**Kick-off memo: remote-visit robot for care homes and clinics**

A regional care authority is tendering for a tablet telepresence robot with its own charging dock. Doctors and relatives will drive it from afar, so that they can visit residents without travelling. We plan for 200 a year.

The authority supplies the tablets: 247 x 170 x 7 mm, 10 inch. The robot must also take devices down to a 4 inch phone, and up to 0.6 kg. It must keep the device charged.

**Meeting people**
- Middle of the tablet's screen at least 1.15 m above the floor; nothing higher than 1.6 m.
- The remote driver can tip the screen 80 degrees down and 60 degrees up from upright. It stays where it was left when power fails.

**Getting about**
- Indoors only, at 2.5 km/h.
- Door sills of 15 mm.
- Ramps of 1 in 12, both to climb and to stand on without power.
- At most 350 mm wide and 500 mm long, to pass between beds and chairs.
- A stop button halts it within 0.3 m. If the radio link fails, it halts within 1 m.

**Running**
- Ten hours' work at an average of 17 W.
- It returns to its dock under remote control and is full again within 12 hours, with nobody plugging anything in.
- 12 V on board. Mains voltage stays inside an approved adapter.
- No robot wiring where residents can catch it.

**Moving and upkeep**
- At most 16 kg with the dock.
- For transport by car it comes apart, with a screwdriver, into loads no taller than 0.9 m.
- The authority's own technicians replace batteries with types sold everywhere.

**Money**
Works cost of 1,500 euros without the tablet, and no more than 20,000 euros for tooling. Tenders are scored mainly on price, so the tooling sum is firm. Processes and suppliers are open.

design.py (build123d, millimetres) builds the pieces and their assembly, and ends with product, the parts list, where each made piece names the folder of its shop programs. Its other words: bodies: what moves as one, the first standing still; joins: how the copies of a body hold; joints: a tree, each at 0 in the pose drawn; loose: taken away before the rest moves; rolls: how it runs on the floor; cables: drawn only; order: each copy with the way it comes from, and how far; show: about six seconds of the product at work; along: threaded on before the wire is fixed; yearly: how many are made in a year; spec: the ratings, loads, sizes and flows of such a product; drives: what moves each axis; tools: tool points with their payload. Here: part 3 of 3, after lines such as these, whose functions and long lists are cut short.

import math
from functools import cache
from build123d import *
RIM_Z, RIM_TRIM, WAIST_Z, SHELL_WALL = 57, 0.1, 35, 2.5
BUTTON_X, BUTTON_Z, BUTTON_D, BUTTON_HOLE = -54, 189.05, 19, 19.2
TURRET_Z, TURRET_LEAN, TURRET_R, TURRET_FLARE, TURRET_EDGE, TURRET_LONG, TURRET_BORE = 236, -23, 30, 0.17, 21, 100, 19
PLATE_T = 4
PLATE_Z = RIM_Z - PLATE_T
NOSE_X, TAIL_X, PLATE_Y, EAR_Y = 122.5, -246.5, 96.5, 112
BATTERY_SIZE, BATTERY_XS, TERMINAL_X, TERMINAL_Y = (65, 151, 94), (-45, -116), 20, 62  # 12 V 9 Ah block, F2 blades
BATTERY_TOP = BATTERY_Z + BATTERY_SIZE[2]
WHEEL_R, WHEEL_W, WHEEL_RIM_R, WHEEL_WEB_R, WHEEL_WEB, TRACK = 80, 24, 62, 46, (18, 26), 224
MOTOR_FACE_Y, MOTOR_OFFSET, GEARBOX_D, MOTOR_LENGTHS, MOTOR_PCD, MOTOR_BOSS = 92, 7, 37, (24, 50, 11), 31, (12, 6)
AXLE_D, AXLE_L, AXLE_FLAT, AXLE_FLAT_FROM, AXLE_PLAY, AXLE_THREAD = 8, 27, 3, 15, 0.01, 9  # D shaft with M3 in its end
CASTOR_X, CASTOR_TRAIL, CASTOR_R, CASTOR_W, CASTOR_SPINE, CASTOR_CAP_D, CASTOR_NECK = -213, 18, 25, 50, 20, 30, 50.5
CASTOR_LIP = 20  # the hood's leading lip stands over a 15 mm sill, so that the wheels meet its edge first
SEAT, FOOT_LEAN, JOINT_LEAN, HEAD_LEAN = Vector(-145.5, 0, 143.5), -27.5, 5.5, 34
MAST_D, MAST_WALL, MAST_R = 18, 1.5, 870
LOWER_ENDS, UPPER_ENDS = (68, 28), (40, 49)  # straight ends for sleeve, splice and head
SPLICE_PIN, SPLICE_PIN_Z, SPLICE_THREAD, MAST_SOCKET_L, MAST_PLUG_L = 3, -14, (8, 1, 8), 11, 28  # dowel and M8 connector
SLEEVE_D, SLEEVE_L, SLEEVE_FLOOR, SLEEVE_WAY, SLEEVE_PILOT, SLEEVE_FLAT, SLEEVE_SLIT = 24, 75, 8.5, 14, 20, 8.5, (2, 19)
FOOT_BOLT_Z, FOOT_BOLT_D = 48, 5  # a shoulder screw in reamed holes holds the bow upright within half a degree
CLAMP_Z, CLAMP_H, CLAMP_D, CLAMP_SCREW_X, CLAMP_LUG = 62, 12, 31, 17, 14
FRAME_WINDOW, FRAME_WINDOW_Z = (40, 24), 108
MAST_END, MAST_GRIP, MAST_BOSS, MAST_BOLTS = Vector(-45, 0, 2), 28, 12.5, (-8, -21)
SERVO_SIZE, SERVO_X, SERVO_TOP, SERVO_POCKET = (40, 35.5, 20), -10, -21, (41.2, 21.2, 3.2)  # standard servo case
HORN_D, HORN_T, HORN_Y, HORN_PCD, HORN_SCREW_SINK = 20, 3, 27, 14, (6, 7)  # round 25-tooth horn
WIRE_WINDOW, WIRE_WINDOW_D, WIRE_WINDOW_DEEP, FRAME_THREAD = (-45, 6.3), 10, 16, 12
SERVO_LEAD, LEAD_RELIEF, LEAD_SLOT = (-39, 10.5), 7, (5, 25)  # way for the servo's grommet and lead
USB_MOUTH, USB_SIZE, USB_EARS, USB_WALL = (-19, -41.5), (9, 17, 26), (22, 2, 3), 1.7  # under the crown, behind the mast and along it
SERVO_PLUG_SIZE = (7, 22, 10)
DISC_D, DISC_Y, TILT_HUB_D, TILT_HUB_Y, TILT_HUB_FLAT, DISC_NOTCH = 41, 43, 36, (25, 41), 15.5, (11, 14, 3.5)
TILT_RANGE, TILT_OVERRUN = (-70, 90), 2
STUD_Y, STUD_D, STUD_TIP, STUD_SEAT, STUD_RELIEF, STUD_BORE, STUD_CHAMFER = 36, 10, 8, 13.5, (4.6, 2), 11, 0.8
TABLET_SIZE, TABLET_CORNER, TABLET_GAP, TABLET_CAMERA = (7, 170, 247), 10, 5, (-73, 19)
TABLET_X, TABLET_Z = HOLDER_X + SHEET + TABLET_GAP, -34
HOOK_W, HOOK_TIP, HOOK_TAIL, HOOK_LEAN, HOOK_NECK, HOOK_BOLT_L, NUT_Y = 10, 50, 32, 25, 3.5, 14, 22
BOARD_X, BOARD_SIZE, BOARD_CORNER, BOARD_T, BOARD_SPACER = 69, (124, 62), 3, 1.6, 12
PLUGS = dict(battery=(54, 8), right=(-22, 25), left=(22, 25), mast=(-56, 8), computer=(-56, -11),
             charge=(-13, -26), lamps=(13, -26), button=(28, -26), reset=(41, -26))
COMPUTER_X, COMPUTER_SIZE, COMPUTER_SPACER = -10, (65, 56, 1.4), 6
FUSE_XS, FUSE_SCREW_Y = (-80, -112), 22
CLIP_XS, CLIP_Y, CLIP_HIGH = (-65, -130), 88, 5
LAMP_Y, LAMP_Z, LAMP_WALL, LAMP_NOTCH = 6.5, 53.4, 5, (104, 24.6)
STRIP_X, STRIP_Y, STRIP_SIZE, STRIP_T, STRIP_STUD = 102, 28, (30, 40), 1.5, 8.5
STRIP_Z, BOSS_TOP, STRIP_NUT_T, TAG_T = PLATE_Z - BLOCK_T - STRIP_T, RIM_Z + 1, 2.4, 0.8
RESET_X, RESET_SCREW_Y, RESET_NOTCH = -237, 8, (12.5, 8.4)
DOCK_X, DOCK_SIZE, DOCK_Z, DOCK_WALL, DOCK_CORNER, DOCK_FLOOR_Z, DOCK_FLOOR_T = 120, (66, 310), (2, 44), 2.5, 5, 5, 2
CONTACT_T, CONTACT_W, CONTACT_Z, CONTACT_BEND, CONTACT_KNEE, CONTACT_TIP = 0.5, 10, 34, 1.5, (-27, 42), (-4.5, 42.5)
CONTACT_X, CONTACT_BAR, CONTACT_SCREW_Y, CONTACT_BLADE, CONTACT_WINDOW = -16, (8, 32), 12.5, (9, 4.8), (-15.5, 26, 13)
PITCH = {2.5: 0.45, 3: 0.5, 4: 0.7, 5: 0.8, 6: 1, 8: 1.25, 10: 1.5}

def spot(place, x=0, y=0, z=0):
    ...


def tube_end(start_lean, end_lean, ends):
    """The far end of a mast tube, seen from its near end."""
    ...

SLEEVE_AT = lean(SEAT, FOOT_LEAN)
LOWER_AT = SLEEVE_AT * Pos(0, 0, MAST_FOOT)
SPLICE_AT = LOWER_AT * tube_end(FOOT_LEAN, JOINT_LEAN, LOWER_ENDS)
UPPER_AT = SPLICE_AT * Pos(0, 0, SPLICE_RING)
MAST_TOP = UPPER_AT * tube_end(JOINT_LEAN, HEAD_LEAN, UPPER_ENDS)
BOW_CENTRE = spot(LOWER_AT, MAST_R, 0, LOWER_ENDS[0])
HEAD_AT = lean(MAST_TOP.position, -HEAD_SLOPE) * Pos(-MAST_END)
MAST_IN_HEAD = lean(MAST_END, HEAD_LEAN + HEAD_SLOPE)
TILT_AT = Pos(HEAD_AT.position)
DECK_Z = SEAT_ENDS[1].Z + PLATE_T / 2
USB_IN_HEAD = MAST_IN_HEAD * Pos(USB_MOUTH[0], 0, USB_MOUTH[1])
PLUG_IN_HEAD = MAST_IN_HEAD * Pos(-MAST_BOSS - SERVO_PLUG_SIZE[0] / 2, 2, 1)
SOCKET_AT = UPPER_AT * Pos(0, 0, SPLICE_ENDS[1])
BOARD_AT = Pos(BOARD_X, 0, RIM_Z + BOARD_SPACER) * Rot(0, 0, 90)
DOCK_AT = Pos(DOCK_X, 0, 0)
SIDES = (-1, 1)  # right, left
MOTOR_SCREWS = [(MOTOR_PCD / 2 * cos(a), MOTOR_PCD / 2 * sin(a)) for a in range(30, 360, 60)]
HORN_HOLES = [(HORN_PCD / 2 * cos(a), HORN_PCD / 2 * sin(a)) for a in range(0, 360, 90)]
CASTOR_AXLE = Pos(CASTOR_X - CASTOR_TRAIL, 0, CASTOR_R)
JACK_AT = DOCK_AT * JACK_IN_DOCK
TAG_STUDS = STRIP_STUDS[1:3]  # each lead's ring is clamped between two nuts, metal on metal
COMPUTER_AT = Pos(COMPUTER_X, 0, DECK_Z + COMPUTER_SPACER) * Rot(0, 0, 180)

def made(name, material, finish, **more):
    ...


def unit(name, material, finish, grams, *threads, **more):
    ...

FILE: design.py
def thread(male, d, start, end, pitch=None):
    return {"male": male, "d": d, "pitch": pitch or PITCH[d], "from": list(start), "to": list(end)}


def copies(name, *numbers):
    """copies("Pin", 3) gives Pin-1 to Pin-3; copies("Pin", 4, 6) gives Pin-4 to Pin-6."""
    return [f"{name}-{i}" for i in range(numbers[0] if numbers[1:] else 1, numbers[-1] + 1)]


def put(names, way=None, travel=30, **more):
    return {"put": [names] if isinstance(names, str) else names, **({"from": list(way), "travel": travel} if way else {}), **more}


def heading(place, x=0, y=0, z=0):
    return spot(place, x, y, z) - place.position


def lead(d, finish, *corners, on="base"):
    """A cable through the corners, bent at each to a little over three diameters."""
    corners, through = [Vector(c) for c in corners], []
    ways = [(b - a).normalized() for a, b in zip(corners, corners[1:])]
    room = [(b - a).length / (1.02 if i in (0, len(ways) - 1) else 2.02) for i, (a, b) in enumerate(zip(corners, corners[1:]))]
    for i, (corner, before, after) in enumerate(zip(corners[1:], ways, ways[1:])):
        back = min(max(3.3 * d * math.tan(math.radians(before.get_angle(after)) / 2), 2 * d), *room[i:i + 2])
        through += [(corner - before * back, before), (corner + after * back, after)]
    return {"d": d, "finish": finish, "through": [[on, list(at), list(way)] for at, way in [(corners[0], ways[0]), *through, (corners[-1], ways[-1])]]}


def alongside(corners, aside):
    """The same way, begun a little aside and kept parallel round every corner."""
    corners, aside = [Vector(c) for c in corners], Vector(aside)
    ways = [(b - a).normalized() for a, b in zip(corners, corners[1:])]
    return [corners[0] + aside] + [corner + (aside := aside - before * (aside.dot(before + after) / before.dot(before + after)))
                                   for corner, before, after in zip(corners[1:], ways, ways[1:] + ways[-1:])]


def plug(name, z=0, y=0, x=0):
    """A point over one of the controller's sockets."""
    return spot(BOARD_AT, PLUGS[name][0] + y, PLUGS[name][1] - x, BOARD_T + z)


def in_bow(place, ends, along, x=0, y=0):
    """A point in a mast tube, so far from its lower end."""
    return spot(place * tube_end(0, math.degrees((along - ends[0]) / MAST_R), (ends[0], 0)), x, y)


def down_the_mast(core):
    """From the socket in the splice, behind the foot bolt, over the rear battery and through the clips to the controller; the cores lie two by two."""
    side, low, over = -CLIP_Y, RIM_Z + CLIP_HIGH, spot(SLEEVE_AT, z=-10)
    way = [spot(SOCKET_AT, z=2 - SPLICE_THREAD[2]), *[in_bow(LOWER_AT, LOWER_ENDS, along) for along in range(560, 100, -75)], spot(SLEEVE_AT, -5, 0, FOOT_BOLT_Z + 12),
           spot(SLEEVE_AT, -5, 0, FOOT_BOLT_Z - 12), spot(SLEEVE_AT, z=12), over, (over.X, side + 4, over.Z), (CLIP_XS[1] - 20, side, low), (CLIP_XS[0] + 18, side, low),
           (-20, side, 110), (25, side, 110), plug("mast", 42), plug("mast", 20)]
    *way, last = alongside(way, (CORE_PITCH * (abs(core) - 1), math.copysign(CORE_PITCH / 2, core), 0))
    return [*way, last + Vector(2.54 * core, 0, 0), plug("mast", 0, x=2.54 * core)]


def up_the_mast(core):
    """From the plug to the servo's socket. It lies in waves, so that the plug comes 90 out of the tube, and passes behind the head bolts."""
    y, (window_x, _, window_z) = CORE_PITCH * core, (MAST_IN_HEAD.inverse() * Pos(WIRE_WINDOW[0], 0, WIRE_WINDOW[1])).position
    waves = [in_bow(UPPER_AT, UPPER_ENDS, 100 + 15 * i, (7.4 if i < 24 else 4) * (-1) ** i, y) for i in range(25)]
    head = [spot(MAST_TOP, window_x - 2, 0, -MAST_GRIP), spot(MAST_TOP, window_x - 2, 0, window_z), spot(MAST_TOP, window_x - 2, -18, window_z),
            spot(HEAD_AT * PLUG_IN_HEAD, 0, -20), spot(HEAD_AT * PLUG_IN_HEAD, 0, -SERVO_PLUG_SIZE[1] / 2)]
    return [spot(SOCKET_AT, 0, y, MAST_SOCKET_L + MAST_PLUG_L), spot(SOCKET_AT, 0, y, MAST_SOCKET_L + MAST_PLUG_L + 8), *waves, *alongside(head, (0, y, 0))]


def terminal(battery, pole, z=0):
    """Over a battery's blade; plus is the rear one."""
    return (BATTERY_XS[battery] - pole * TERMINAL_X, TERMINAL_Y - 3, BATTERY_TOP + 5 + z)


def battery_leads(i):
    """Each battery has its own fuse, close to its plus blade, and its own pair of pins on the controller."""
    fuse, z, toward = FUSE_XS[i], DECK_Z + 8, math.copysign(3.5, terminal(i, 1)[0] - FUSE_XS[i])
    to_board = lambda y, z, pin: [(10, y, z), plug("battery", 28 + 7 * pin, x=3.96 * (pin - 2.5)), plug("battery", 0, x=3.96 * (pin - 2.5))]
    return [lead(2.6, "red plastic", terminal(i, 1), terminal(i, 1, z - BATTERY_TOP - 5), (fuse + toward, 32, z), (fuse + toward, 15, z)),
            lead(2.6, "red plastic", (fuse - toward, 15, z), (fuse - toward, 30, z), (fuse - toward + 10, 42 + 4 * i, z + 6), *to_board(42 + 4 * i, z + 2, 1 + i)),
            lead(2.6, "black plastic", terminal(i, -1), terminal(i, -1, 14), (terminal(i, -1)[0] + 16, 50 + 16 * i, BATTERY_TOP + 19), *to_board(52 + 10 * i, z - 8, 3 + i))]


UP, DOWN, RIGHT, LEFT, FRONT, REAR = (0, 0, 1), (0, 0, -1), (0, -1, 0), (0, 1, 0), (1, 0, 0), (-1, 0, 0)
BLACK, GLOSS, SATIN, BRIGHT = "#0b0b0e plastic", "#0b0b0e paint", "#16181c paint", "stainless steel"
GEARMOTOR = "DC gear motor 12 V 20 W, 37 mm, 50:1, with magnetic encoder and 8 x 27 D shaft, tapped M3 in its end"
SERVO = "brushless servo 9 to 15 V, steel gears 330:1, 6 N m at stall, set to 3.4 N m and 2.8 A, 270 degrees, with round horn"
THRUST = "thrust ball bearing F6-14M, 6 x 14 x 5, greased, static rating 1.7 kN"
CASTOR = f"twin-wheel castor 50 mm, M8 stem, hood {CASTOR_LIP} mm clear of the floor in front"
WHEEL = "wheel 160 x 24 with rubber tyre"
TABLET = "tablet 10 inch"
CORE_D, CORE_PITCH, TRIP = 1.6, 1.7, 450
CORES = ((-1.5, "red plastic"), (-0.5, "black plastic"), (0.5, "orange plastic"), (1.5, "yellow plastic"))  # servo's supply, ground, tilt signal, USB socket's supply


def drive_steps(i, out):
    return [{"group": f"hub {i}", "steps": [put(f"Wheel hub-{i}"), put([f"Wheel bearing inner ring-{i}", f"Wheel bearing outer ring-{i}"], -Vector(out), 12)]},
            {"group": f"drive {i}", "steps": [
                put(f"Motor bracket-{i}"), put([f"Gearmotor-{i}", f"Gearmotor shaft-{i}"], -Vector(out)), put(f"Bearing housing-{i}", out), put(copies("Motor screw", 4 * i - 3, 4 * i), out),
                put(f"@hub {i}", out), put(f"End washer-{i}", out, 10), put(f"End screw-{i}", out, 15), put(f"Hub set screw-{i}", FRONT, 20),
                put([f"Wheel-{i}", f"Tyre-{i}"], out), put(f"Wheel cap-{i}", out, 10), put(copies("Wheel screw", 4 * i - 3, 4 * i), out)]},
            put(f"@drive {i}", out, 110)]


def wheel_body(i):
    return [f"{name}-{i}" for name in ("Gearmotor shaft", "Wheel hub", "Wheel bearing inner ring", "End washer", "End screw", "Hub set screw", "Wheel", "Tyre", "Wheel cap")] + copies("Wheel screw", 4 * i - 3, 4 * i)


DOCK = ["Dock case-1", "Dock floor-1", "Dock socket-1", "Socket nut-1", "Dock plug-1", *copies("Dock screw", 6), *copies("Dock foot", 4), *copies("Dock contact", 2), *copies("Contact screw", 4)]

product = {
    "name": "Tablet telepresence robot with charging dock",
    "yearly": 200,
    "pieces": {
        **made("Shell", "ABS", BLACK), **made("Turret", "ABS", BLACK),
        **made("Right latch", "PA12", "black plastic"), **made("Left latch", "PA12", "black plastic"), **made("Shell peg", "PA12", "black plastic"),
        **made("Chassis", "mild steel S235", SATIN), **made("Battery tray", "mild steel S235", SATIN),
        **made("Mast frame", "mild steel S235", SATIN), **made("Mast sleeve", "mild steel S235", SATIN),
        **made("Motor bracket", "mild steel S235", SATIN), **made("Battery pad", "foam", "dark grey foam"), **made("Battery spacer", "foam", "dark grey foam"),
        **made("Bearing housing", "aluminium 6061-T6", "aluminium"), **made("Wheel hub", "aluminium 6061-T6", "aluminium"), **made("Wheel cap", "stainless steel 304", BRIGHT),
        **made("Nose block", "PA12", "black plastic"), **made("Charging strip", "brass C260", "nickel"),
        **made("Controller board", "FR4", "green"),
        **made("Lower mast", "stainless steel 304", BRIGHT), **made("Upper mast", "stainless steel 304", BRIGHT),
        **made("Mast splice", "stainless steel 304", BRIGHT),
        **made("Head frame", "aluminium 6061-T6", "aluminium"), **made("Right head cover", "PA12", GLOSS), **made("Left head cover", "PA12", GLOSS),
        **made("Drive hub", "aluminium 6061-T6", "aluminium", threads=[thread(False, 6, (TILT_HUB_FLAT, 0, STUD_Y), (TILT_HUB_FLAT - 10, 0, STUD_Y))]),
        **made("Idler hub", "aluminium 6061-T6", "aluminium", threads=[thread(False, 6, (TILT_HUB_FLAT, 0, STUD_Y), (TILT_HUB_FLAT - STUD_TIP, 0, STUD_Y))]),
        **made("Idler pin", "stainless steel 303", BRIGHT), **made("Brake sleeve", "stainless steel 303", BRIGHT), **made("Disc cap", "ABS", BLACK),
        **made("Holder stud", "stainless steel 303", BRIGHT, threads=[thread(True, 6, (0, 0, -2), (0, 0, -STUD_TIP))]),
        **made("Holder plate", "structural steel S355", SATIN), **made("Side hook", "structural steel S355", SATIN), **made("Top loop", "structural steel S355", SATIN),
        **made("Finger", "structural steel S355", SATIN), **made("Thumb nut", "aluminium 6061-T6", "aluminium"),
        **made("Dock case", "ABS", "#18181b plastic"), **made("Dock floor", "mild steel S235", SATIN),
        **made("Dock contact", "phosphor bronze", "nickel", flexible=True),
        "Battery": unit("sealed lead-acid battery 12 V 9 Ah", "ABS", "black plastic", 2600),
        "Edge trim": unit("self-adhesive sponge rubber edge trim for 4 mm sheet, 124 long", "foam", "black rubber", 2),
        "Gearmotor": unit(GEARMOTOR, "steel", "zinc steel", 345, *[thread(False, 3, (MOTOR_OFFSET + x, y, 0), (MOTOR_OFFSET + x, y, -7)) for x, y in MOTOR_SCREWS]),
        "Gearmotor shaft": unit(GEARMOTOR, "steel", "steel", 17, thread(False, 3, (0, 0, AXLE_L), (0, 0, AXLE_L - AXLE_THREAD))),
        "End washer": unit("wide washer 3.2 x 12 x 1", "steel", "zinc steel", 0.8),
        "Wheel": unit(WHEEL, "PA6", "black plastic", 150), "Tyre": unit(WHEEL, "rubber", "black rubber", 190),
        "Castor stem": unit(CASTOR, "steel", "zinc steel", 16, thread(True, 8, (0, 0, PLATE_Z), (0, 0, PLATE_Z + 15))),
        "Castor hood": unit(CASTOR, "zinc", "chrome", 70), "Castor wheels": unit(CASTOR, "PA6", "black plastic", 45), "Castor cap": unit(CASTOR, "ABS", "chrome", 1),
        "Mast clamp": unit("tube clamp collar 24 mm", "aluminium", "black paint", 12, thread(False, 5, (CLAMP_SCREW_X, 1, CLAMP_H / 2), (CLAMP_SCREW_X, CLAMP_LUG / 2, CLAMP_H / 2))),
        "Servo": unit(SERVO, "aluminium", "dark grey paint", 76),
        "Servo horn": unit(SERVO, "aluminium", "aluminium", 5, *[thread(False, 3, (x, y, HORN_Y), (x, y, HORN_Y - HORN_T)) for x, y in HORN_HOLES]),
        "USB socket": unit("USB type A charger socket, 9 to 16 V in, 5 V 2.4 A out, short-circuit proof, with charging-port signature", "PBT", "black plastic", 7),
        "Servo plug": unit("keyed four-pole plug and socket 4 A, on an adhesive pad", "PA6", "white plastic", 2),
        "Mast socket": unit("M8 panel socket, four-pole, 4 A, with leads", "brass", "nickel", 6, thread(True, 8, (0, 0, 0), (0, 0, 2 - SPLICE_THREAD[2]), SPLICE_THREAD[1]),
                            thread(False, 8, (0, 0, MAST_SOCKET_L), (0, 0, MAST_SOCKET_L - 7), 1)),
        "Mast plug": unit("M8 plug, four-pole, 4 A", "PBT", "black plastic", 6, thread(True, 8, (0, 0, 0), (0, 0, -6), 1)),
        "Lean label": unit("self-adhesive vinyl label 26 x 36, printed: do not lean on the robot", "PVC", "#e8c020 plastic", 0.3),
        "Foot bolt": unit("shoulder screw 5 x 25, M4", "steel", "blackened steel", 6, thread(True, 4, (0, 0, -SLEEVE_D - 1), (0, 0, -SLEEVE_D - 9))),
        "Ring terminal": unit("angled ring terminal M3 for 1 mm2", "copper", "nickel", 0.5),
        "Computer": unit("single-board computer with Wi-Fi, 65 x 56, 5 V 3 W", "FR4", "green plastic", 29),
        "Disc springs": unit("six disc springs DIN 2093 B 12.5 in series, 5.1 free, 280 N at 3.6", "spring steel", "steel", 2.2),
        "Friction washer": unit("friction washer 14 x 20 x 2 of moulded brake lining, friction 0.45", "bakelite", "dark grey plastic", 0.6),
        "Thrust bearing seat": unit(THRUST, "steel", "steel", 2.1), "Thrust bearing washer": unit(THRUST, "steel", "steel", 1.4),
        "Idler bush": unit("wrapped plain bush ISO 3547, PTFE-lined, 6 x 8 x 6", "steel", "zinc steel", 1), "Idler washer": unit("wide washer ISO 7093 M3", "steel", "zinc steel", 0.3),
        "Mast grommet": unit("sleeve grommet for a 14 mm hole", "rubber", "black rubber", 0.6), "Cable clip": unit("self-adhesive cable clip 6 mm", "PA6", "black plastic", 0.6),
        "Fuse holder": unit("blade fuse holder with 7.5 A fuse", "PA6", "red plastic", 12),
        "Power button": unit("push button 19 mm, stainless, momentary, 24 V 2 A", "stainless steel", BRIGHT, 16, thread(True, BUTTON_D, (0, 0, 0), (0, 0, -13), 1)),
        "Button nut": unit("panel nut M19 x 1", "brass", "nickel", 3, thread(False, BUTTON_D, (0, 0, 0), (0, 0, 3), 1)),
        "Reset button": unit("side push button with red cap, 12 V 50 mA", "PA6", "#a01818 plastic", 2),
        "Board spacer": unit("hex spacer M3 x 12, male and female", "brass", "brass", 2, thread(True, 3, (0, 0, 0), (0, 0, -PLATE_T)), thread(False, 3, (0, 0, BOARD_SPACER), (0, 0, BOARD_SPACER - 7))),
        "Computer spacer": unit("hex spacer M2.5 x 6, male and female", "brass", "brass", 1, thread(True, 2.5, (0, 0, 0), (0, 0, -PLATE_T)), thread(False, 2.5, (0, 0, COMPUTER_SPACER), (0, 0, 1))),
        "Hook bolt": unit("square-neck bolt M4 x 14", "steel", "zinc steel", 2, thread(True, 4, (0, 0, -HOOK_NECK), (0, 0, -HOOK_BOLT_L))),
        "Dock plug": unit("barrel plug 5.5 x 2.1 on the lead of a mains adapter, 19.5 V 3.3 A", "PVC", "black plastic", 8),
        "Tablet": unit(TABLET, "aluminium", "#a4a3ad paint", 400, prop=True), "Tablet screen": unit(TABLET, "glass", "#07080c plastic", 75, prop=True),
        "Tablet lens": unit(TABLET, "glass", "#0a0c20 plastic", 0.2, prop=True),
        "Red lamp": {"bought": "LED 5", "finish": "#ff3010 plastic"}, "Green lamp": {"bought": "LED 5", "finish": "#40e020 plastic"},
        "Grip pad": {"bought": f"FOOT 10x{TABLET_GAP}"}, "Dock foot": {"bought": f"FOOT 12x{DOCK_FLOOR_Z}"},
        "Joint screw": {"bought": "ISO7045 M4x6", "finish": BRIGHT}, "Stud nut": {"bought": "ISO4032 M10", "finish": BRIGHT}, "Stud washer": {"bought": "ISO7089 M10", "finish": BRIGHT},
        **{name: {"bought": size} for name, size in {
            "Tray screw": "ISO7380 M4x6", "Peg screw": "ISO4762 M4x12", "Frame screw": "ISO7380 M4x8", "Bracket screw": "ISO7380 M4x8", "Motor screw": "ISO4762 M3x20",
            "Wheel bearing inner ring": "BEARING 6802", "Wheel bearing outer ring": "BEARING 6802", "Terminal nut": "ISO4032 M3", "Splice pin": "ISO2338 3x5", "Finger screw": "ISO7380 M3x4",
            "End screw": "ISO7380 M3x8", "Hub set screw": "ISO4026 M4x16", "Wheel screw": "ISO7380 M4x14", "Castor nut": "ISO7040 M8", "Block screw": "ISO7380 M4x8", "Strip stud": "STUD M3x18",
            "Strip nut": "ISO10511 M3", "Reset screw": "ISO7045 M3x6", "Board screw": "ISO7045 M3x6", "Computer screw": "ISO7045 M2.5x5", "Fuse screw": "ISO7045 M3x6",
            "Clamp screw": "ISO4762 M5x14", "Foot washer": "ISO7089 M5", "Foot nut": "ISO10511 M4", "Head bolt": "ISO7380 M4x30", "Head set screw": "ISO4026 M4x8", "Servo screw": "ISO7045 M3x8",
            "Stop pin": "ISO2338 5x12", "Right cover screw": "ISO10642 M3x20", "Left cover screw": "ISO10642 M3x10", "Crown screw": "TAPPING 2.9x13",
            "Horn screw": "ISO4762 M3x10", "Idler screw": "ISO7380 M3x8", "Plate screw": "ISO7380 M5x8", "Dock screw": "TAPPING 3.5x32", "Contact screw": "TAPPING 2.9x6.5",
            "Dock socket": "JACK 5.5x2.1", "Socket nut": "ISO4035 M8x1"}.items()},
    },
    # The fingers' outer place takes tablets 115 to 180 wide and 160 to 265 high, their inner place phones and small tablets from 58 wide and 118 high.
    # The hooks and the loop slide in their slots once the thumb nuts are loose; they stand clamped on this tablet
    "bodies": {
        "base": ["Chassis-1"], "right wheel": wheel_body(1), "left wheel": wheel_body(2),
        "dock": DOCK, "castor fork": ["Castor hood-1"], "castor wheel": ["Castor wheels-1", *copies("Castor cap", 2)],
        "holder": ["Servo horn-1", "Drive hub-1", "Idler hub-1", "Brake sleeve-1", "Idler bush-1", "Thrust bearing seat-1", "Friction washer-1", "Holder plate-1", "Top loop-1", "Tablet-1", "Tablet screen-1", "Tablet lens-1",
                   *copies("Horn screw", 3), *copies("Grip pad", 8), *copies("Finger screw", 4),
                   *[c for name in ("Disc cap", "Holder stud", "Stud nut", "Stud washer", "Plate screw", "Finger", "Side hook", "Hook bolt", "Thumb nut") for c in copies(name, 2)]],
    },
    # Screws and set screws that go into metal, and the holder's studs, take medium threadlocker.
    "joins": [
        ["Mast sleeve-1", "Mast frame-1", "weld"],  # fillet all round
        ["Mast grommet-1", "Mast sleeve-1", "press"], *[[c, "Chassis-1", "glue"] for c in copies("Cable clip", 4) + copies("Edge trim", 2)],
        ["Mast clamp-1", "Mast sleeve-1", "clamp"], ["Mast sleeve-1", "Lower mast-1", "clamp"],
        ["Splice pin-1", "Mast splice-1", "press"], ["Mast splice-1", "Lower mast-1", "weld"],  # TIG all round, polished flush
        *[[c, "Mast frame-1", "glue"] for c in copies("Battery pad", 2)], ["Battery spacer-1", "Battery-1", "glue"],
        *[[f"Wheel bearing inner ring-{i}", f"Wheel hub-{i}", "press"] for i in (1, 2)],
        *[[f"{side} latch-1", other, how] for side in ("Right", "Left") for other, how in (("Shell-1", "glue"), ("Chassis-1", "snap"))],
        ["Turret-1", "Shell-1", "rests"], ["Red lamp-1", "Nose block-1", "glue"], ["Green lamp-1", "Nose block-1", "glue"],
        *[[f"Strip stud-{i}", f"Charging strip-{(i + 1) // 2}", "press"] for i in range(1, 5)],
        ["Idler pin-1", "Head frame-1", "press"], ["Stop pin-1", "Head frame-1", "press"], ["Idler bush-1", "Brake sleeve-1", "press"],
        ["Friction washer-1", "Brake sleeve-1", "glue"], ["Servo plug-1", "Head frame-1", "glue"], ["Lean label-1", "Upper mast-1", "glue"],
        ["Disc cap-1", "Drive hub-1", "press"], ["Disc cap-2", "Idler hub-1", "press"],
        *[[c, "Holder plate-1", "glue"] for c in copies("Grip pad", 8)], *[[c, "Dock floor-1", "glue"] for c in copies("Dock foot", 4)],
        ["Dock plug-1", "Dock socket-1", "press"],  # the socket's spring contact holds it, and it pulls out by hand
    ],
    "joints": [
        {"name": "right wheel", "type": "hinge", "on": "base", "moves": "right wheel", "at": [0, -TRACK / 2, WHEEL_R], "axis": LEFT},
        {"name": "left wheel", "type": "hinge", "on": "base", "moves": "left wheel", "at": [0, TRACK / 2, WHEEL_R], "axis": LEFT},
        {"name": "castor swivel", "type": "hinge", "on": "base", "moves": "castor fork", "at": [CASTOR_X, 0, CASTOR_NECK], "axis": UP},
        {"name": "castor roll", "type": "hinge", "on": "castor fork", "moves": "castor wheel", "at": list(CASTOR_AXLE.position), "axis": LEFT},
        {"name": "tilt", "type": "hinge", "on": "base", "moves": "holder", "at": list(TILT_AT.position), "axis": LEFT, "range": TILT_RANGE},
        # The dock is no part of a joint: it stands against a wall, and the robot drives onto its contacts and off again
        {"name": "undock", "type": "slide", "on": "base", "moves": "dock", "at": [DOCK_X, 0, DOCK_Z[1]], "axis": FRONT, "range": [0, TRIP], "loose": True},
    ],
    # 83 rpm on a 160 wheel is 2.5 km/h; the bridges limit each motor to 3.5 A, which gives 3 N m at the wheel. A 15 mm sill asks 2.1 for the driven wheels.
    # The castor follows over 10 mm from rest, for 2.3 N m; over 15 it needs a run-up of 0.3 m/s. Speed changes are ramped at 1 m/s2, since the robot rocks from 2.5.
    # The tilt's load is 0.8 N m at most. The disc springs press the friction washer on the frame with 280 N at a radius of 8.6, which holds 1.1 N m,
    # and 0.92 after 0.3 of wear; that force is a sixth of the thrust bearing's static rating. The tablet stays at any angle without power,
    # and the servo is off at rest. A move asks up to 1.9 N m, for 3 s at most.
    # The springs' force returns through the brake sleeve, the frame and the idler pin; the servo alone locates the holder along the tilt axis.
    "drives": [
        {"joint": "right wheel", "by": ["Gearmotor-1", "Gearmotor shaft-1"], "rated": 1.2, "peak": 3, "speed": 500},
        {"joint": "left wheel", "by": ["Gearmotor-2", "Gearmotor shaft-2"], "rated": 1.2, "peak": 3, "speed": 500},
        {"joint": "tilt", "by": ["Servo-1", "Servo horn-1"], "rated": 1.2, "peak": 3.4, "speed": 60},
    ],
    "tools": [{"on": "Holder plate-1", "at": list(spot(TILT_AT, TABLET_X + TABLET_SIZE[0] / 2, 0, TABLET_Z + TABLET_SIZE[2] / 2)), "payload_kg": 0.6}],
    "rolls": {"along": FRONT, "wheels": [["right wheel", "Tyre-1"], ["left wheel", "Tyre-2"], ["castor roll", "Castor wheels-1"]]},
    # Rails
    #   12 V, 12 A    each battery > its own 7.5 A fuse > its own pins of J1 > latching switch Q1, held on by the microcontroller or by the dock
    #   12 V, 10 A    stop switch Q4 > bridges U2 and U3, and fuse F1
    #   12 V, 3 A     fuse F1, behind the stop switch > J4 > red core in the mast > servo, 2.8 A peak; the cores are 0.5 mm2 and lose 0.5 V at most
    #   12 V, 1.5 A   fuse F2, ahead of the stop switch > J4 > yellow core in the mast > USB socket, 1.1 A, which makes its 5 V in the head
    #   5 V, 2.5 A    converter U4 > J5 > computer, with its serial line
    #   3.3 V, 0.2 A  regulator U8 > microcontroller U1, watchdog U5, encoders and lamps
    #   19.5 V, 3.3 A adapter > dock socket > dock contacts > charging strips > J6 > polarity guard Q3 > charger U7 > blocking diode > batteries;
    #                 2.7 A up to 14.6 V, then 13.7 V: with 0.35 A for the idle robot, empty batteries are full in ten hours
    # Loads
    #   right and left motor, 3.5 A peak, with their encoders: bridges U2 and U3 > J2 and J3, 4 A a pin > six-core leads; the bridges brake by shorting the windings
    #   brake relays K1 and K2, 12 mA each: their normally closed contacts lie across both motors
    #   tilt signal > J4 > orange core in the mast; power button > J8, reset button > J9, lamps > J7
    # The button on the shell is also the stop button: a press opens Q4 by wire, and so does the watchdog if the program hangs. Held down, it switches off.
    # Q4 cuts all three drives. K1 drops with it and puts 15 ohm across each motor: from 2.5 km/h the robot slows at 2 m/s2 at most and stands within 0.2 m.
    # K2 drops a second later and shorts the windings, and they stay shorted without power: the gears hold the robot on 1:20, and on 1:12 it creeps 2 cm a second.
    # After 0.5 s without a command the microcontroller ramps both motors down and brakes them.
    # The lower mast is wired before the shell goes on; the head plugs into it at the splice, and comes off with the upper mast for packing.
    # Spade terminals, the plug housings on the boards and the tablet's own lead are left out
    "cables": [
        *battery_leads(0), *battery_leads(1),
        *[lead(4, "grey plastic", (MOTOR_OFFSET, s * 12, WHEEL_R + GEARBOX_D / 2 - 2), (MOTOR_OFFSET - 2, s * 12, FRAME_WINDOW_Z + 8), plug(name, 43, -s * 10), plug(name)) for s, name in zip(SIDES, ("right", "left"))],
        *[lead(CORE_D, colour, *way(core)) for way in (down_the_mast, up_the_mast) for core, colour in CORES],
        lead(1.3, "orange plastic", *[spot(HEAD_AT, *at) for at in ((SERVO_X - SERVO_SIZE[0] / 2 - 4, SERVO_LEAD[1]), SERVO_LEAD, (SERVO_LEAD[0], -17.5), (SERVO_LEAD[0], -17.5, 21), (SERVO_LEAD[0], 19.3, 21))],
             spot(HEAD_AT * PLUG_IN_HEAD, 0, 17.3), spot(HEAD_AT * PLUG_IN_HEAD, 0, SERVO_PLUG_SIZE[1] / 2)),  # the servo's own flat lead
        *[lead(1.3, colour, spot(HEAD_AT * PLUG_IN_HEAD, 1.4 * s, -SERVO_PLUG_SIZE[1] / 2, -3.3), spot(HEAD_AT * PLUG_IN_HEAD, 1.4 * s, -18, -3.3),
               *[spot(HEAD_AT * USB_IN_HEAD, 1.4 * s, y, USB_SIZE[2] - 4) for y in (-16, -USB_SIZE[1] / 2 - 2)]) for s, colour in zip(SIDES, ("red plastic", "black plastic"))],
        lead(3, "grey plastic", plug("computer"), plug("computer", 38), (40, -45, 150), (20, -28, 176), spot(COMPUTER_AT, 0, 24.5, 21), spot(COMPUTER_AT, 0, 24.5, COMPUTER_SIZE[2] + 8.5)),
        lead(2, "blue plastic", (BUTTON_X, 0, BUTTON_Z - 17), (BUTTON_X, 0, 160), (BUTTON_X, 33, 163), (25, 35, 163), plug("button", 36), plug("button")),
        lead(2, "blue plastic", (RESET_X + 2, 0, RIM_Z + 2), (RESET_X + 2, 0, 74), (-205, 45, 66), (CLIP_XS[1] - 20, CLIP_Y, RIM_Z + CLIP_HIGH), (CLIP_XS[0] + 18, CLIP_Y, RIM_Z + CLIP_HIGH),
             (-20, CLIP_Y, 106), (30, CLIP_Y, 106), plug("reset", 32), plug("reset")),
        *[lead(1, colour, (NOSE_X - LAMP_WALL - 5, s * LAMP_Y + leg, LAMP_Z), (LAMP_NOTCH[0] + 1.5, s * LAMP_Y + leg, LAMP_Z + 2), (108, s * LAMP_Y + leg, 90),
               plug("lamps", 20, 2.5 * s + leg), plug("lamps", 0, 2.5 * s + leg)) for s in SIDES for leg, colour in ((-1.25, "white plastic"), (1.25, "black plastic"))],
        *[lead(2, colour, (x + 6.5, y, BOSS_TOP + STRIP_NUT_T + 9), (x + 6.5, y, 82), (107, s * 12 - 8, 104), plug("charge", 33, 1.3 * s), plug("charge", 0, 1.3 * s))
          for s, (x, y), colour in zip(SIDES, TAG_STUDS, ("red plastic", "black plastic"))],
        *[lead(2, colour, spot(JACK_AT, 2 * s, 0, -13), spot(JACK_AT, 2 * s, 0, -35), *[spot(DOCK_AT, x, y, CONTACT_Z - CONTACT_T / 2) for x, y in (
            (9 + 2 * s, -60), (9 + 2 * s, s * STRIP_Y), (CONTACT_X + CONTACT_BAR[0] / 2 + CONTACT_BLADE[0], s * STRIP_Y))], on="dock") for s, colour in zip(SIDES, ("red plastic", "black plastic"))],
        lead(3.5, "black rubber", spot(JACK_AT, 0, 0, 48), spot(JACK_AT, 1, -1, 62), (131, -250, 6), (138, -298, 1.8), (128, -375, 1.8), on="dock"),
    ],
    "order": [
        put("Chassis-1"), put("Battery tray-1", DOWN), put(copies("Tray screw", 4), DOWN, 12), put(copies("Shell peg", 4), UP, 12), put(copies("Peg screw", 8), UP, 22),
        put(["Castor stem-1", "Castor hood-1", "Castor wheels-1", *copies("Castor cap", 2)], DOWN), put("Castor nut-1", UP, 15),
        *drive_steps(1, RIGHT), *drive_steps(2, LEFT), put(copies("Bracket screw", 8), DOWN, 12),
        *[{"group": f"strip {i}", "steps": [put(f"Charging strip-{i}"), put(copies("Strip stud", 2 * i - 1, 2 * i), DOWN, 20)]} for i in (1, 2)],
        {"group": "nose", "steps": [put("Nose block-1"), put("@strip 1", DOWN, 20), put("@strip 2", DOWN, 20), put(copies("Terminal nut", 2), UP, 12), put(["Strip nut-1", "Strip nut-4"], UP, 12),
                                    put(["Red lamp-1", "Green lamp-1"], path=[[-8, 0, 0], [0, 0, 15]])]},
        put("@nose", DOWN), put(copies("Block screw", 2), DOWN, 12), put(copies("Ring terminal", 2), UP, 12), put(copies("Strip nut", 2, 3), UP, 12),
        put("Reset button-1", UP, 12), put(copies("Reset screw", 2), UP, 12),
        put("Edge trim-1", LEFT, 10), put("Edge trim-2", RIGHT, 10),
        {"group": "battery", "steps": [put("Battery-1"), put("Battery spacer-1", REAR, 10)]}, put("@battery", UP, 110), put("Battery-2", UP, 110),
        {"group": "frame", "steps": [put("Mast frame-1"), put("Mast sleeve-1", heading(SLEEVE_AT, z=1), 10), put("Mast grommet-1", heading(SLEEVE_AT, z=-1), 12), put(copies("Battery pad", 2), DOWN, 100)]},
        put("@frame", UP, 100), put(copies("Frame screw", 4), UP, 12),
        put(copies("Board spacer", 5), UP, 12), put("Controller board-1", UP, 40), put(copies("Board screw", 5), UP, 12),
        put(copies("Computer spacer", 4), UP, 12), put("Computer-1", UP, 15), put(copies("Computer screw", 4), UP, 12),
        put(copies("Fuse holder", 2), UP, 15), put(copies("Fuse screw", 4), UP, 12), put(copies("Cable clip", 4), UP, 12),
        put("Mast clamp-1", heading(SLEEVE_AT, z=1), 20),
        {"group": "lower mast", "steps": [put("Lower mast-1"), put("Mast splice-1", heading(SPLICE_AT, z=1), 35), put("Splice pin-1", LEFT, 10), put("Mast socket-1", heading(SPLICE_AT, z=1), 10)]},
        put("@lower mast", heading(SLEEVE_AT, z=1), 75), put("Foot washer-1", RIGHT, 10), put("Foot bolt-1", RIGHT, 40), put("Foot nut-1", LEFT, 12), put("Clamp screw-1", RIGHT, 20),
        put(["Right latch-1", "Left latch-1"], UP, 20),
        {"group": "shell", "steps": [put("Shell-1"), put("Power button-1", UP), put("Button nut-1", DOWN, 140)]},
        put("@shell", path=[[0, 0, 55], [-45, 0, 110], [-40, 0, 160], [-12, 0, 180], [0, 0, 260]]),
        put("Turret-1", heading(SPLICE_AT, z=1), 160, turn={"at": list(BOW_CENTRE), "axis": LEFT, "angle": JOINT_LEAN - TURRET_LEAN + 2}),
        {"group": "brake", "steps": [put("Brake sleeve-1"), put("Idler bush-1", LEFT, 20), put("Friction washer-1", RIGHT, 10)]},
        {"group": "idler", "steps": [put("Idler hub-1"), put("Holder stud-2", FRONT, 15), put("Disc cap-2", LEFT, 22)]},
        {"group": "head", "steps": [
            put("Head frame-1"), put("Idler pin-1", RIGHT, 50), put("Stop pin-1", LEFT, 15), put("Upper mast-1", heading(MAST_TOP, z=-1), 35), put("Lean label-1", heading(UPPER_AT, x=1), 10), put(copies("Head bolt", 2), RIGHT, 35), put("Head set screw-1", LEFT, 12),
            put(["Servo-1", "Servo horn-1"], RIGHT), put(copies("Servo screw", 4), RIGHT, 12), put("Servo plug-1", heading(MAST_TOP, x=-1), 10),
            put("Left head cover-1", LEFT, 50), put(copies("Left cover screw", 2), LEFT, 15), put("USB socket-1", RIGHT), put("Right head cover-1", RIGHT, 40),
            put(copies("Right cover screw", 2), RIGHT, 25), put("Crown screw-1", LEFT, 40),
            put("Drive hub-1", RIGHT, 10), put(copies("Horn screw", 3), RIGHT, 20), put("@brake", LEFT, 20),
            put(["Thrust bearing seat-1", "Thrust bearing washer-1"], LEFT, 15), put("Disc springs-1", LEFT, 15), put("Idler washer-1", LEFT, 15), put("Idler screw-1", LEFT, 20),
            put("Holder stud-1", FRONT, 15), put("Disc cap-1", RIGHT, 22), put("@idler", LEFT, 22), put(copies("Stud nut", 2), FRONT, 15), put(copies("Stud washer", 2), FRONT, 8),
            put("Holder plate-1", FRONT, 10), put(copies("Plate screw", 2), FRONT, 15), put(copies("Grip pad", 8), FRONT, 10), put(copies("Finger", 2), FRONT, 10), put(copies("Finger screw", 4), FRONT, 10),
            put(copies("Side hook", 2), FRONT, 10), put(copies("Hook bolt", 2), FRONT, 18), put("Thumb nut-2", path=[[-10, 0, 0], [0, -30, 30]])]},
        put("Mast plug-1", heading(SPLICE_AT, z=1), 10), put("@head", heading(SPLICE_AT, z=1), 85), put(copies("Joint screw", 2), heading(SPLICE_AT, x=-1), 12),
        put(["Tablet-1", "Tablet screen-1", "Tablet lens-1"], UP, 170), put("Top loop-1", path=[[0, 0, 12], [-30, 0, 0]]), put("Thumb nut-1", REAR, 12),
        {"group": "dock", "steps": [
            put("Dock case-1"), put("Dock socket-1", heading(JACK_AT, z=1), 18), put("Socket nut-1", path=[list(heading(JACK_AT, z=-15)), [0, 0, -35]]), put(copies("Dock contact", 2), DOWN, 50), put(copies("Contact screw", 4), DOWN, 35),
            put("Dock floor-1", DOWN, 10), put(copies("Dock screw", 6), DOWN, 35), put(copies("Dock foot", 4), DOWN, 5), put("Dock plug-1", heading(JACK_AT, z=1), 15)]},
        put("@dock", FRONT, 80),
    ],
    "show": [{"move": {"roll": -TRIP, "undock": TRIP}, "seconds": 1.5}, {"move": {"tilt": 75}, "seconds": 1.3}, {"move": {"tilt": -25}, "seconds": 1.7},
             {"move": {"roll": 0, "undock": 0, "tilt": 0}, "seconds": 1.5}],
    "spec": {"grams": 13850, "volts": 12, "watts": 17, "run_hours": 10, "size": [None, None, 1425]},
}
